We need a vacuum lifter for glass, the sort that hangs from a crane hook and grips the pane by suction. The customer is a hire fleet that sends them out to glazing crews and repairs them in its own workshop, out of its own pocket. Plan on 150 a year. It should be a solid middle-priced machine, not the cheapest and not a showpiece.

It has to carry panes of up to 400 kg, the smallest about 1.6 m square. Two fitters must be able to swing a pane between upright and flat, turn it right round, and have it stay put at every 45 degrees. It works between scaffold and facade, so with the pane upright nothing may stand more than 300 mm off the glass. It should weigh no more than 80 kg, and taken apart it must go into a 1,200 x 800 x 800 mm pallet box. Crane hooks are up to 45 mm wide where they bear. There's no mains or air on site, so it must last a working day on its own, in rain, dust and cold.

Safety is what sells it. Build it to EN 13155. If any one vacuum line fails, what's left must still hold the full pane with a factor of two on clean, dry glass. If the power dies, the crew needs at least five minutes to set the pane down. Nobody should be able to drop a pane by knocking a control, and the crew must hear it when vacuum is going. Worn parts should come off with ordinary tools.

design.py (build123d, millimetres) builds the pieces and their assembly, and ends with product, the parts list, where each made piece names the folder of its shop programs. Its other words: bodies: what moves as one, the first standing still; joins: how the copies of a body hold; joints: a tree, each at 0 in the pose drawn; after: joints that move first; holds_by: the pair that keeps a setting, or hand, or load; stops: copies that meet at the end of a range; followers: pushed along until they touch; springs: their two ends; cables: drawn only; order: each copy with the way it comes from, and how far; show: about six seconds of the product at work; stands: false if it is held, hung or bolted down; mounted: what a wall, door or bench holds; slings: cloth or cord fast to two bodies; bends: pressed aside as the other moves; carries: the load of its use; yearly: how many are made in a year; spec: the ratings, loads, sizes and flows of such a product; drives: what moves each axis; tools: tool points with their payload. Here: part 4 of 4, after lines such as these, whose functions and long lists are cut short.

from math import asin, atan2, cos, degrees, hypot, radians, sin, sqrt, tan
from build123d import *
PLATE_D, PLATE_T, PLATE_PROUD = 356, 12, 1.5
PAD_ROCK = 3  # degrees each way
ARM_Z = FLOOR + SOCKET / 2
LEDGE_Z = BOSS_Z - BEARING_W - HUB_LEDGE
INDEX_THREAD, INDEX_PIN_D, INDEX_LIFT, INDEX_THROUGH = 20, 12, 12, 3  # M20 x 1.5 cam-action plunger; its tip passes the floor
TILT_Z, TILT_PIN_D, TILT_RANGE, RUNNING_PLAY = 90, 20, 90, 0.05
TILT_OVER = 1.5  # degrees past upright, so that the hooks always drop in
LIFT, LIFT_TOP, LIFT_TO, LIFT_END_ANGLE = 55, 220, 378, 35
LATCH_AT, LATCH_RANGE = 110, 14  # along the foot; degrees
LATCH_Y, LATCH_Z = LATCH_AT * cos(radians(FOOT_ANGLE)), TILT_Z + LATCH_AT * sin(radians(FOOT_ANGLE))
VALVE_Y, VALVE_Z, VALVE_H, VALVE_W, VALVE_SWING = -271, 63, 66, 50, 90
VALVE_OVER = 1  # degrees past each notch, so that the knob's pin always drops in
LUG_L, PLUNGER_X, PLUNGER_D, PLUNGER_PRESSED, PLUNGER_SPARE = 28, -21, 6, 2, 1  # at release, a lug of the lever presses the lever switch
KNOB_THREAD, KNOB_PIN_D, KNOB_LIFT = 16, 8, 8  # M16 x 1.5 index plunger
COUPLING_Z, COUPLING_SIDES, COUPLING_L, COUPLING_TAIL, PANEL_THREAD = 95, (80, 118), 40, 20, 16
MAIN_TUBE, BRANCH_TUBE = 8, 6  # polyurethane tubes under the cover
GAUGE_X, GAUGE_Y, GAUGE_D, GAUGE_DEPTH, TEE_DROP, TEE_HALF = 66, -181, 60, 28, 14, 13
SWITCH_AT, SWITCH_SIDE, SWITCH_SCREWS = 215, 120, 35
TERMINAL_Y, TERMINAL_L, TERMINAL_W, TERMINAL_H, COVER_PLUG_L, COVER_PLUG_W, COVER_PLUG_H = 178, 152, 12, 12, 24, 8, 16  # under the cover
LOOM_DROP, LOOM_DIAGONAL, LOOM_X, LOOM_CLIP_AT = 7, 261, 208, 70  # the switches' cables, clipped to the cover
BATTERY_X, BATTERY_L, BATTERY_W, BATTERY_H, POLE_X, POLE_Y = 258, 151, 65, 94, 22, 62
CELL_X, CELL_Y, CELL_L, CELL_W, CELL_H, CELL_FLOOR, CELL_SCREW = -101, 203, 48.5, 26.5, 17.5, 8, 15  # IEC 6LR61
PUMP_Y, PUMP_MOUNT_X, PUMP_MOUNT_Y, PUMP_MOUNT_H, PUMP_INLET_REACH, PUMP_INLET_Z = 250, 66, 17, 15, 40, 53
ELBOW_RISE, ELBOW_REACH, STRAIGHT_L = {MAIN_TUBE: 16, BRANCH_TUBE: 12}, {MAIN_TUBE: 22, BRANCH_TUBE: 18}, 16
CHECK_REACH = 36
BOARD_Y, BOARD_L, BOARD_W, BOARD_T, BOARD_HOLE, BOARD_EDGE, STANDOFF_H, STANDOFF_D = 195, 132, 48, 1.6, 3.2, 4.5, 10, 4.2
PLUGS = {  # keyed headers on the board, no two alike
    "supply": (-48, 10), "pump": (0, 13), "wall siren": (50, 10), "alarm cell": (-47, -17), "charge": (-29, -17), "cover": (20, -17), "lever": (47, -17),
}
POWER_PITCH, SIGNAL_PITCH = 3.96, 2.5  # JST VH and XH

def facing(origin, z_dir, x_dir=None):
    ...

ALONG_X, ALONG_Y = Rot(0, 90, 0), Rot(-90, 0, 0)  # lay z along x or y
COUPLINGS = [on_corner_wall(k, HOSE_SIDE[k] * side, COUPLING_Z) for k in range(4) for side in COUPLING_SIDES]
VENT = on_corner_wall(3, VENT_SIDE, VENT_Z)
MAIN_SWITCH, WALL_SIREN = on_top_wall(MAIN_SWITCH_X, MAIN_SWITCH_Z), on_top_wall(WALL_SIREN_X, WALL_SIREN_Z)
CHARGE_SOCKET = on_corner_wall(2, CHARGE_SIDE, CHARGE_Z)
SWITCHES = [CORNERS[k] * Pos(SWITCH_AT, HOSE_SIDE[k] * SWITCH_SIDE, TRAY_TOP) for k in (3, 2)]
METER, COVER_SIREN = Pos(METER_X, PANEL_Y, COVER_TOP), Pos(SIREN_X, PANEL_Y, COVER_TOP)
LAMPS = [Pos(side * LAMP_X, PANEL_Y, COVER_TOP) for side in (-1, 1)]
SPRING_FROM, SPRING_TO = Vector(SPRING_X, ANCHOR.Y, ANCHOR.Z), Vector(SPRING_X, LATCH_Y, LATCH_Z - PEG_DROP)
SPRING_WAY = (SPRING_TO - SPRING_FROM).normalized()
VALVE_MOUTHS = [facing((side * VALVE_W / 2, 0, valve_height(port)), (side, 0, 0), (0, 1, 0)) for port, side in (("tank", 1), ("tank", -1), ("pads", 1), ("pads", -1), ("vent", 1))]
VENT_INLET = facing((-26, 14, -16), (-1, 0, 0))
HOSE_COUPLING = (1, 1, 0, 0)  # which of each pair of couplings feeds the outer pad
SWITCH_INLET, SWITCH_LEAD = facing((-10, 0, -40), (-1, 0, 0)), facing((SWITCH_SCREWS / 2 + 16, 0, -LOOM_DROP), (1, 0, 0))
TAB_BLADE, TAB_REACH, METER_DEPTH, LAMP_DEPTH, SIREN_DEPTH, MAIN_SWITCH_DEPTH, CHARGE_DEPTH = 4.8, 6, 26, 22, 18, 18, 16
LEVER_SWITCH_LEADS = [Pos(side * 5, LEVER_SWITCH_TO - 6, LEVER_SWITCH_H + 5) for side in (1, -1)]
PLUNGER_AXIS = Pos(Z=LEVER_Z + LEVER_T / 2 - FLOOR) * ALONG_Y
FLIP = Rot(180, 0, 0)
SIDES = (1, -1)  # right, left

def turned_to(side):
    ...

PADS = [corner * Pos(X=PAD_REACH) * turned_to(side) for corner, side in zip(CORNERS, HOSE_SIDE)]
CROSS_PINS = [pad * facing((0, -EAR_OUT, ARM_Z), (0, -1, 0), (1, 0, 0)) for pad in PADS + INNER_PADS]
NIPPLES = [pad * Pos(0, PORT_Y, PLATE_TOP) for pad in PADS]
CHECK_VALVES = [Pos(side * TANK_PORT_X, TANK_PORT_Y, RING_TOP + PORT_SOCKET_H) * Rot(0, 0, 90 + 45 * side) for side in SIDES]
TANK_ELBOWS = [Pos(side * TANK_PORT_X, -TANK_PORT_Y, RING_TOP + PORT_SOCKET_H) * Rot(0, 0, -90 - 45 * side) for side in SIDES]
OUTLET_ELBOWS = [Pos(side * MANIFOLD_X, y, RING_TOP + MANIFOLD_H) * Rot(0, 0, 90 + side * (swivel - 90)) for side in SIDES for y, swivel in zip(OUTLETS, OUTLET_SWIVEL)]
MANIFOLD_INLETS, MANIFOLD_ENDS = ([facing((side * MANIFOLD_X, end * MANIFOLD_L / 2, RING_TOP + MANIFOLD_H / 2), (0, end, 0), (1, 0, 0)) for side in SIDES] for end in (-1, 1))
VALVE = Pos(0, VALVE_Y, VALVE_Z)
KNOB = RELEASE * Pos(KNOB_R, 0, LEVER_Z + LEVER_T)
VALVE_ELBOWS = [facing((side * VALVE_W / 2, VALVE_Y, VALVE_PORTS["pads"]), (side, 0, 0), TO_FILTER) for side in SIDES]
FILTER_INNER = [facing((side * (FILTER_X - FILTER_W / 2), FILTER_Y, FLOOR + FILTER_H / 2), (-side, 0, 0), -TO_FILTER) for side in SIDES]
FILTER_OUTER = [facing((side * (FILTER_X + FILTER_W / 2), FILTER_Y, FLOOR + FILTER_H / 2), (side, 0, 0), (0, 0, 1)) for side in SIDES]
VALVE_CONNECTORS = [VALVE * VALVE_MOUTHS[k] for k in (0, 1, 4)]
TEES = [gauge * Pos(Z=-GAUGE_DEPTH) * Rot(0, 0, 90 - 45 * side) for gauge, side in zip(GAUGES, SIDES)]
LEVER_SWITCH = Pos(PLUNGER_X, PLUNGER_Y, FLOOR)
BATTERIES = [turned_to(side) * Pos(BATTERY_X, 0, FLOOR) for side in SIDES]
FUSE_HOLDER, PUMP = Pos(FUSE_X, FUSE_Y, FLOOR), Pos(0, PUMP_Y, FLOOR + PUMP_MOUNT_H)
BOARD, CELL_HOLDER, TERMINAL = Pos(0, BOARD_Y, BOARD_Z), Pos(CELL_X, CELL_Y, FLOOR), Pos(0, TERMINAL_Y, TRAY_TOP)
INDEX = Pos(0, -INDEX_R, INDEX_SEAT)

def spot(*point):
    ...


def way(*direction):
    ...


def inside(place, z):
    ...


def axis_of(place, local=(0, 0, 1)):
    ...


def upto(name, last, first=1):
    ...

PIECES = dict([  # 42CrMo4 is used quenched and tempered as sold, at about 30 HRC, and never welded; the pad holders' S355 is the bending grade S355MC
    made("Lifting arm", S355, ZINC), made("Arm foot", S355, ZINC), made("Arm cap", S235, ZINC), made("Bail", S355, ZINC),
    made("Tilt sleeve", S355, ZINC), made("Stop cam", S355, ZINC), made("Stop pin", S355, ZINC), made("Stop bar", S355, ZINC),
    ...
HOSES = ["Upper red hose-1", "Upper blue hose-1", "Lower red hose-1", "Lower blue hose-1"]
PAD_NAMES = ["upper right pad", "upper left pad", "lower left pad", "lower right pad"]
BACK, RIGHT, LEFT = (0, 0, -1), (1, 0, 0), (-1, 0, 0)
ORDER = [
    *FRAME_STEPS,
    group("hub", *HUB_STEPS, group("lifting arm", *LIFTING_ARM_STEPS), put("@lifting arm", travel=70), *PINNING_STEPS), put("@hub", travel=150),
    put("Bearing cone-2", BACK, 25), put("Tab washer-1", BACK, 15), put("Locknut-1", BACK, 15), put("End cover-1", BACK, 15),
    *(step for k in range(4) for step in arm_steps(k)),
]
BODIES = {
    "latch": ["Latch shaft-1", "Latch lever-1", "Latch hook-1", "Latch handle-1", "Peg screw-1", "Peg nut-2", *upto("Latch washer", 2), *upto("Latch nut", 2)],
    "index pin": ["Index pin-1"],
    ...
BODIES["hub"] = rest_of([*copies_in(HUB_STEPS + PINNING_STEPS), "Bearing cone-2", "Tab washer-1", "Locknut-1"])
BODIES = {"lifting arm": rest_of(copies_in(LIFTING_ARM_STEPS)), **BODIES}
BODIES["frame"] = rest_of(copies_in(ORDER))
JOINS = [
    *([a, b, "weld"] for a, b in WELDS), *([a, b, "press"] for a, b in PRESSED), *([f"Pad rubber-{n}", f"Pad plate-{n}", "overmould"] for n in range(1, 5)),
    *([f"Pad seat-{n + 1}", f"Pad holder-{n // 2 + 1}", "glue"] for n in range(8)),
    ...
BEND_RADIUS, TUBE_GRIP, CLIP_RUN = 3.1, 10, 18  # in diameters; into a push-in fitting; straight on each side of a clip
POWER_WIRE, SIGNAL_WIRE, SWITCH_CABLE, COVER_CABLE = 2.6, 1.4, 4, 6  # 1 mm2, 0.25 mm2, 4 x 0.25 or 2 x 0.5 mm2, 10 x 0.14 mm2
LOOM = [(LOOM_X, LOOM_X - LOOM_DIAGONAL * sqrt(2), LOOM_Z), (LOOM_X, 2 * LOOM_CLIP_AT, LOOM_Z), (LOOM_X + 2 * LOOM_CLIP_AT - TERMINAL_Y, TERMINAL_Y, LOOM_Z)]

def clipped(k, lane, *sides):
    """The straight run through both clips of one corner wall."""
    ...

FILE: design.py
WAYS = {  # the straight from the first end, the corners, the straight to the last end; tubes of the left circuit are mirrored
    "reservoir": (13, (124, -195, 97), (73, -251, 81), 13),
    "valve": (5, 5),
    "filter": (22, (135, -151, 102), 13),
    "vent": (13, (87, -263, 115), (150, -218, 109), 13),
    "near upper": (10, (225, 104, 100), 10),
    "far upper blue": (10, (92, 143, 104), (-53, 151, 116), (-197, 119, 124), (-235, 109, 109), 11),
    "far upper red": (10, (101, 140, 103), (19, 160, 110), (-80, 146, 114), (-158, 121, 112), (-216, 102, 110), 10),
    "near lower": (9, (168, -87, 130), (164, -96, 129), (131, -211, 105), 15),
    "far lower blue": (10, (190, -68, 119), (104, -143, 124), (-85, -147, 115), (-101, -173, 111), (-101, -251, 98), 10),
    "far lower red": (11, (186, -61, 107), (146, -105, 108), (92, -143, 107), (-72, -156, 108), (-87, -191, 103), (-93, -221, 100), 10),
    "gauge": (10, (197, -45, 128), (200, -130, 126), (182, -190, 124), (135, -180, 124), (140, -120, 122), 25),  # a service loop
    "vacuum switch": (26, 30),
    "battery plus": (16, (-265, -98, 102), 5),
    "fuse": (7, (-215, -34, 95), (-223, 77, 116), *clipped(1, "supply", 1, -1), (-139, 247, 115), (-106, 276, 106), 7),
    "main switch": (5, (-47, 269, 119), (-50, 221, 112), 22),
    "battery minus": (11, *clipped(0, "supply", -1, 1), (134, 233, 123), (58, 231, 118), (-33, 209, 88), 22),
    "battery link": (16, (-219, 79, 128), *clipped(1, "link", 1, -1), (-139, 243, 125), *clipped(0, "link", 1, -1), (275, 84, 131), 5),
    "charge return": (7, (-47, 289, 115), (-31, 242, 109), 18),
    "charge": (59, (-211, 46, 121), (-219, 137, 129), *clipped(1, "charge", 1, -1), (-130, 214, 136), (-93, 199, 99), (-69, 193, 90), 18),
    "pump tube": (26, 13),
    "pump": (7, (0, 236, 115), 22),
    "meter": (6, 24),
    "lamp": (6, 20),
    "cover siren": (6, 16),
    "wall siren": (4, (48, 277, 112), (44, 225, 117), 22),
    "switch cable": (LOOM_DIAGONAL - SWITCH_AT - SWITCH_SCREWS / 2 - 16, *LOOM, 20),
    "cover": (22, (138, 169, 93), (132, 210, 81), (39, 201, 89), 39),  # a service loop
    "lever": (10, (58, -228, 106), (117, -223, 116), *clipped(3, "switch", -1, 1), (194, -99, 110), (217, 98, 117), *clipped(0, "switch", -1, 1), (143, 239, 70), (117, 221, 72), (83, 205, 71), 23),
    "arming": (10, (-48, -218, 85), (-105, -236, 115), *clipped(2, "switch", 1, -1), (-211, -98, 100), (-187, 69, 99), *clipped(1, "switch", 1, -1), (-142, 217, 90), (-64, 186, 69), 32),
    "alarm cell": (6, (-66, 196, 66), 20),
}


def run(d, finish, start, name, end, side=1, shift=0, grip=0):
    """A tube or wire between two ports, whose z points along it."""
    first, *corners, last = WAYS[name]
    points = [(start * Pos(Z=z)).position for z in (-grip, first)] + [Vector(side * x + shift, y, z) for x, y, z in corners] + [(end * Pos(Z=z)).position for z in (last, -grip)]
    points = [a for a, b in zip(points, [None, *points]) if b is None or (a - b).length > 1]
    ways = [(b - a).normalized() for a, b in zip(points, points[1:])]
    through = [(points[0], ways[0])]
    for corner, before, after in zip(points[1:], ways, ways[1:]):
        reach = BEND_RADIUS * d * tan(radians(before.get_angle(after) / 2))
        through += [(corner - before * reach, before), (corner + after * reach, after)]
    through.append((points[-1], ways[-1]))
    through = [a for a, b in zip(through, [None, *through]) if b is None or (a[0] - b[0]).length > 0.5]
    return {"d": d, "finish": finish, "through": [["frame", spot(point), way(heading)] for point, heading in through]}


def mouth(fitting, tube, reach=None):
    return fitting * Pos(Z=ELBOW_RISE[tube]) * ALONG_X * Pos(Z=reach or ELBOW_REACH[tube])


def circuit(n, colour):
    """Pump, check valve, reservoir, valve, filter, manifold, couplings; gauge and switch are on the pads' side."""
    side, out, tee = SIDES[n], Pos(Z=STRAIGHT_L), TEES[n] * Pos(Z=-TEE_DROP) * ALONG_X
    near_upper, far_upper, near_lower, far_lower = (COUPLINGS[k] * FLIP * Pos(Z=COUPLING_TAIL) for k in ((0, 3, 6, 5), (2, 1, 4, 7))[n])
    outlets = [mouth(place, BRANCH_TUBE) for place in OUTLET_ELBOWS[4 * n:4 * n + 4]]
    main = (
        (PUMP * turned_to(side) * Pos(PUMP_MOUNT_X, 0, PUMP_INLET_Z) * ALONG_X * Pos(Z=PUMP_INLET_REACH), "pump tube", mouth(CHECK_VALVES[n], MAIN_TUBE, CHECK_REACH)),
        (mouth(TANK_ELBOWS[n], MAIN_TUBE), "reservoir", VALVE_CONNECTORS[n] * out),
        (mouth(VALVE_ELBOWS[n], MAIN_TUBE), "valve", mouth(FILTER_INNER[n], MAIN_TUBE)),
        (mouth(FILTER_OUTER[n], MAIN_TUBE), "filter", MANIFOLD_INLETS[n] * out),
    )
    branches = (
        (outlets[3], "near upper", near_upper), (MANIFOLD_ENDS[n] * out, f"far upper {colour}", far_upper),
        (outlets[0], "near lower", near_lower), (outlets[1], f"far lower {colour}", far_lower),
        (outlets[2], "gauge", tee * Pos(Z=TEE_HALF)), (tee * FLIP * Pos(Z=TEE_HALF), "vacuum switch", SWITCHES[n] * SWITCH_INLET),
    )
    return [run(d, f"{colour} plastic", *tube, side=side, grip=TUBE_GRIP) for d, tubes in ((MAIN_TUBE, main), (BRANCH_TUBE, branches)) for tube in tubes]


def tab(place, depth, x):
    """A solder or push-on tab under a panel fitting, x to the right of its middle."""
    return Pos(X=x) * place * Pos(Z=-depth - TAB_REACH) * FLIP


def header(name, x=0):
    return Pos(X=x) * BOARD * Pos(*PLUGS[name], BOARD_T)


def pair(name, place, depth, pitch, d=SIGNAL_WIRE, header_pitch=SIGNAL_PITCH):
    return [run(d, colour, tab(place, depth, side * pitch / 2), name, header(name, side * header_pitch / 2), shift=side * header_pitch / 2) for side, colour in ((-1, PLUS), (1, MINUS))]


def instrument(name, place, depth, pitch):
    """Both wires of a fitting in the cover, to the terminal strip beside it."""
    return [run(SIGNAL_WIRE, colour, tab(place, depth, side * pitch / 2), name, TERMINAL * Pos(place.position.X + side * pitch / 2, 0, -TERMINAL_H) * FLIP) for side, colour in ((-1, PLUS), (1, MINUS))]


def pole(n, side, toward=(0, 1, 0)):
    """A terminal of the right or the left battery; plus is the outer one."""
    return BATTERIES[n] * facing((side * POLE_X + 3.5 * toward[0], POLE_Y - 6 + 6 * toward[1], BATTERY_H + 2.5), toward)


# Main rail: 24 V from two 12 V 7 Ah batteries in series, through the 10 A fuse and the main switch to the relay board (J1), on wires of 1 mm2.
# Charging, 24 V 2 A: the socket (J7) feeds the batteries' side of the main switch through a diode and a fuse, so its contacts are dead.
# Pump, 24 V 2.5 A, 7 A to start (J2): behind its own 4 A fuse, which a stall opens. It runs until both switches' "full" contacts hold K1 in.
# Signals, 24 V 0.2 A behind a 1 A fuse. One cable (J3) and plug serve the cover: both vacuum switches, battery meter, lamps and the blue circuit's siren.
# Each switch's "safe" contact holds its own relay in (K2 red, K3 blue). Green needs both, and the lever off release; a relay that drops,
# from lost vacuum, a broken wire or a pulled plug, lights red and sounds that circuit's siren (the red one's is on J5).
# Lever switch (J4): at release it holds K1 to K3 in, so the pump rests, the sirens are quiet and red shows; the reservoirs keep their vacuum.
# Alarm rail: the 9 V cell (J6), armed by the lever switch's second contact whenever the lever is off release. It sounds both sirens when K4 drops:
# main switch off, any of the three supply fuses open, or the batteries under 21 V. None of these vents the pads.
PLUS, MINUS = "red plastic", "black plastic"
FUSE_TABS = [FUSE_HOLDER * Pos(side * 12.5, 0, 26 + TAB_REACH) for side in (-1, 1)]

SWITCH_IN, SWITCH_OUT = (tab(MAIN_SWITCH, MAIN_SWITCH_DEPTH, side * 9) for side in (-1, 1))
CABLES = [
    *circuit(0, "blue"), *circuit(1, "red"),
    run(MAIN_TUBE, "black plastic", VALVE_CONNECTORS[2] * Pos(Z=STRAIGHT_L), "vent", VENT * VENT_INLET, grip=TUBE_GRIP),
    run(POWER_WIRE, PLUS, pole(1, 1), "battery plus", FUSE_TABS[0]),
    run(POWER_WIRE, PLUS, FUSE_TABS[1], "fuse", SWITCH_IN),
    run(POWER_WIRE, PLUS, SWITCH_OUT, "main switch", header("supply", -POWER_PITCH)),
    run(POWER_WIRE, MINUS, pole(0, -1, LEFT), "battery minus", header("supply")),
    run(POWER_WIRE, "blue plastic", pole(1, -1, LEFT), "battery link", pole(0, 1)),
    run(POWER_WIRE, PLUS, SWITCH_IN * facing((0, -TAB_BLADE / 2, -TAB_REACH / 2), (0, -1, 0)), "charge return", header("supply", POWER_PITCH)),
    run(SWITCH_CABLE, "black plastic", CHARGE_SOCKET * FLIP * Pos(Z=CHARGE_DEPTH), "charge", header("charge")),
    *pair("pump", PUMP * FLIP, 50, 5, POWER_WIRE, POWER_PITCH), *pair("wall siren", WALL_SIREN, SIREN_DEPTH, 5),
    *instrument("meter", METER, METER_DEPTH, 5), *instrument("cover siren", COVER_SIREN, SIREN_DEPTH, 5), *(wire for lamp in LAMPS for wire in instrument("lamp", lamp, LAMP_DEPTH, 4)),
    *(run(SWITCH_CABLE, "grey plastic", switch * SWITCH_LEAD, "switch cable", TERMINAL * facing((side * TERMINAL_L / 2, 0, -LOOM_DROP), (side, 0, 0)), side=side) for switch, side in zip(SWITCHES, SIDES)),
    run(COVER_CABLE, "grey plastic", TERMINAL * FLIP * Pos(Z=TERMINAL_H / 2 + COVER_PLUG_H), "cover", header("cover")),
    run(SWITCH_CABLE, "grey plastic", LEVER_SWITCH * LEVER_SWITCH_LEADS[0], "lever", header("lever")),
    run(SWITCH_CABLE, "grey plastic", LEVER_SWITCH * LEVER_SWITCH_LEADS[1], "arming", header("alarm cell", SIGNAL_PITCH)),
    *(run(SIGNAL_WIRE, colour, CELL_HOLDER * facing((CELL_L / 2 + 3, side * 3, CELL_FLOOR + 8), RIGHT), "alarm cell", header("alarm cell", (side / 2 - 1) * SIGNAL_PITCH), shift=side * SIGNAL_PITCH)
      for side, colour in ((-1, PLUS), (1, MINUS))),
]

PAYLOAD_KG, VACUUM = 400, -0.73  # bar
product = {
    "name": "Vacuum glass lifter, 400 kg, two circuits",
    "yearly": 150,
    "pieces": PIECES,
    "bodies": BODIES,
    "joins": JOINS,
    "joints": [
        {"name": "latch", "type": "hinge", "on": "lifting arm", "moves": "latch", "at": spot(0, LATCH_Y, LATCH_Z), "axis": way(RIGHT), "range": [0, LATCH_RANGE]},
        # The hooks hold it upright only; at every other angle the hanging load and the hand hold it
        {"name": "tilt", "type": "hinge", "on": "lifting arm", "moves": "hub", "at": spot(0, 0, TILT_Z), "axis": way(LEFT), "range": [-TILT_OVER, TILT_RANGE],
         "after": {"latch": LATCH_RANGE}, "holds_by": ["Latch lever-1", "Latch bar-1"]},
        # The plunger's lever rides up a cam and rests in a notch at the top; the spring is inside the unit
        {"name": "index", "type": "screw", "on": "hub", "moves": "index pin", "at": spot(INDEX.position), "axis": way(0, 0, 1), "pitch": 2 * INDEX_LIFT, "range": [0, 180],
         "holds_by": ["Index pin-1", "Index body-1"]},
        # Endless; the pin locks it at each eighth of a turn
        {"name": "rotation", "type": "hinge", "on": "hub", "moves": "frame", "at": spot(0, 0, LEDGE_Z), "axis": way(0, 0, 1), "after": {"index": 180},
         "holds_by": ["Index pin-1", "Centre plate-1"]},
        {"name": "valve", "type": "hinge", "on": "frame", "moves": "valve lever", "at": spot(VALVE.position), "axis": way(0, 0, 1), "range": [-VALVE_OVER, VALVE_SWING + VALVE_OVER],
         "after": {"valve knob": KNOB_LIFT}, "holds_by": ["Valve knob-1", "Quadrant-1"]},
        # A spring inside the unit holds the knob down
        {"name": "valve knob", "type": "slide", "on": "valve lever", "moves": "valve knob", "at": spot(KNOB.position), "axis": way(0, 0, 1), "range": [0, KNOB_LIFT],
         "holds_by": ["Valve knob-1", "Knob body-1"]},
        # A spring inside the switch pushes its plunger out
        {"name": "lever switch", "type": "slide", "on": "frame", "moves": "switch plunger", "at": spot((LEVER_SWITCH * PLUNGER_AXIS).position), "axis": way(0, -1, 0), "range": [-PLUNGER_SPARE, PLUNGER_PRESSED]},
        # The rubber seats centre each pad and end its swing softly, with no hard stop
        *({"name": PAD_NAMES[k], "type": "hinge", "on": "frame", "moves": PAD_NAMES[k], "at": spot((PADS[k] * Pos(Z=ARM_Z)).position), "axis": way(axis_of(CROSS_PINS[k])),
           "range": [-PAD_ROCK, PAD_ROCK], "holds_by": [f"Pad seat-{2 * k + 1}", f"Extension arm-{k + 1}"]} for k in range(4)),
    ],
    "stops": [
        {"joint": "tilt", "at": -TILT_OVER, "between": ["Stop cam-1", "Stop bar-1"]}, {"joint": "tilt", "at": TILT_RANGE, "between": ["Stop cam-1", "Stop bar-1"]},
        {"joint": "latch", "at": 0, "between": ["Latch hook-1", "Stop pin-1"]}, {"joint": "latch", "at": LATCH_RANGE, "between": ["Latch hook-1", "Stop pin-1"]},
        {"joint": "valve", "at": -VALVE_OVER, "between": ["Valve lever-1", "Tray-1"]}, {"joint": "valve", "at": VALVE_SWING + VALVE_OVER, "between": ["Valve lever-1", "Tray-1"]},
    ],
    "followers": [{"joint": "lever switch", "between": ["Switch plunger-1", "Valve lever-1"], "toward": 1}],
    "springs": [{"copy": "Latch spring-1", "from": ["lifting arm", spot(SPRING_FROM + SPRING_WAY * 2.5)], "to": ["latch", spot(SPRING_TO - SPRING_WAY * 2.5)]}],
    "bends": [[f"Pad seat-{n + 1}", f"Extension arm-{n // 2 + 1}"] for n in range(8)],
    "slings": [[HOSES[k], "frame", PAD_NAMES[k]] for k in range(4)],
    "cables": CABLES,
    "order": ORDER,
    "show": [
        {"move": {"valve knob": KNOB_LIFT}, "seconds": 0.2}, {"move": {"valve": VALVE_SWING}, "seconds": 0.6}, {"move": {"valve knob": 0, "index": 180}, "seconds": 0.4},
        {"move": {"rotation": 180}, "seconds": 2.2}, {"move": {"index": 0, "latch": LATCH_RANGE}, "seconds": 0.4},
        {"move": {"tilt": TILT_RANGE}, "seconds": 2}, {"move": {"latch": 0}, "seconds": 0.3},
    ],
    "drives": [],  # both axes are moved by hand; the only motor is the pump's
    "tools": [{"on": "Tray-1", "at": spot(0, 0, 0), "payload_kg": PAYLOAD_KG}],
    "carries": [{"on": upto("Pad plate", 4), "newtons": 9.81 * PAYLOAD_KG}],
    "stands": False,
    "mounted": ["Bail-1"],  # it swings freely on the crane's hook: latched, a rated pane hangs 16 degrees off plumb
    "spec": {
        "grams": 72000,
        "size": [None, LIFT_TOP, None], "volts": 24, "watts": 65,
        "loads": [{"joint": "rotation", "newton_metres": 200}, {"joint": "latch", "newtons": 100}, {"joint": "valve", "newtons": 100}],  # the pane 50 mm off centre; a hand
        "flows": [
            *({"of": "air", "bar": VACUUM, "in": inside(NIPPLES[k], -PLATE_T), "out": inside(COUPLINGS[2 * k + HOSE_COUPLING[k]], -5), "bore": 4} for k in range(4)),
            *({"of": "air", "bar": VACUUM, "in": inside(VALVE * VALVE_MOUTHS[2 + n], -9), "out": inside(VALVE * VALVE_MOUTHS[n], -9), "open": {"valve": VALVE_SWING}, "shut": {"valve": 0}, "bore": 4} for n in (0, 1)),
            {"of": "air", "bar": VACUUM, "in": inside(VALVE * VALVE_MOUTHS[4], -9), "out": inside(VALVE * VALVE_MOUTHS[2], -9), "open": {"valve": 0}, "shut": {"valve": VALVE_SWING}, "bore": 4},
        ],
    },
}
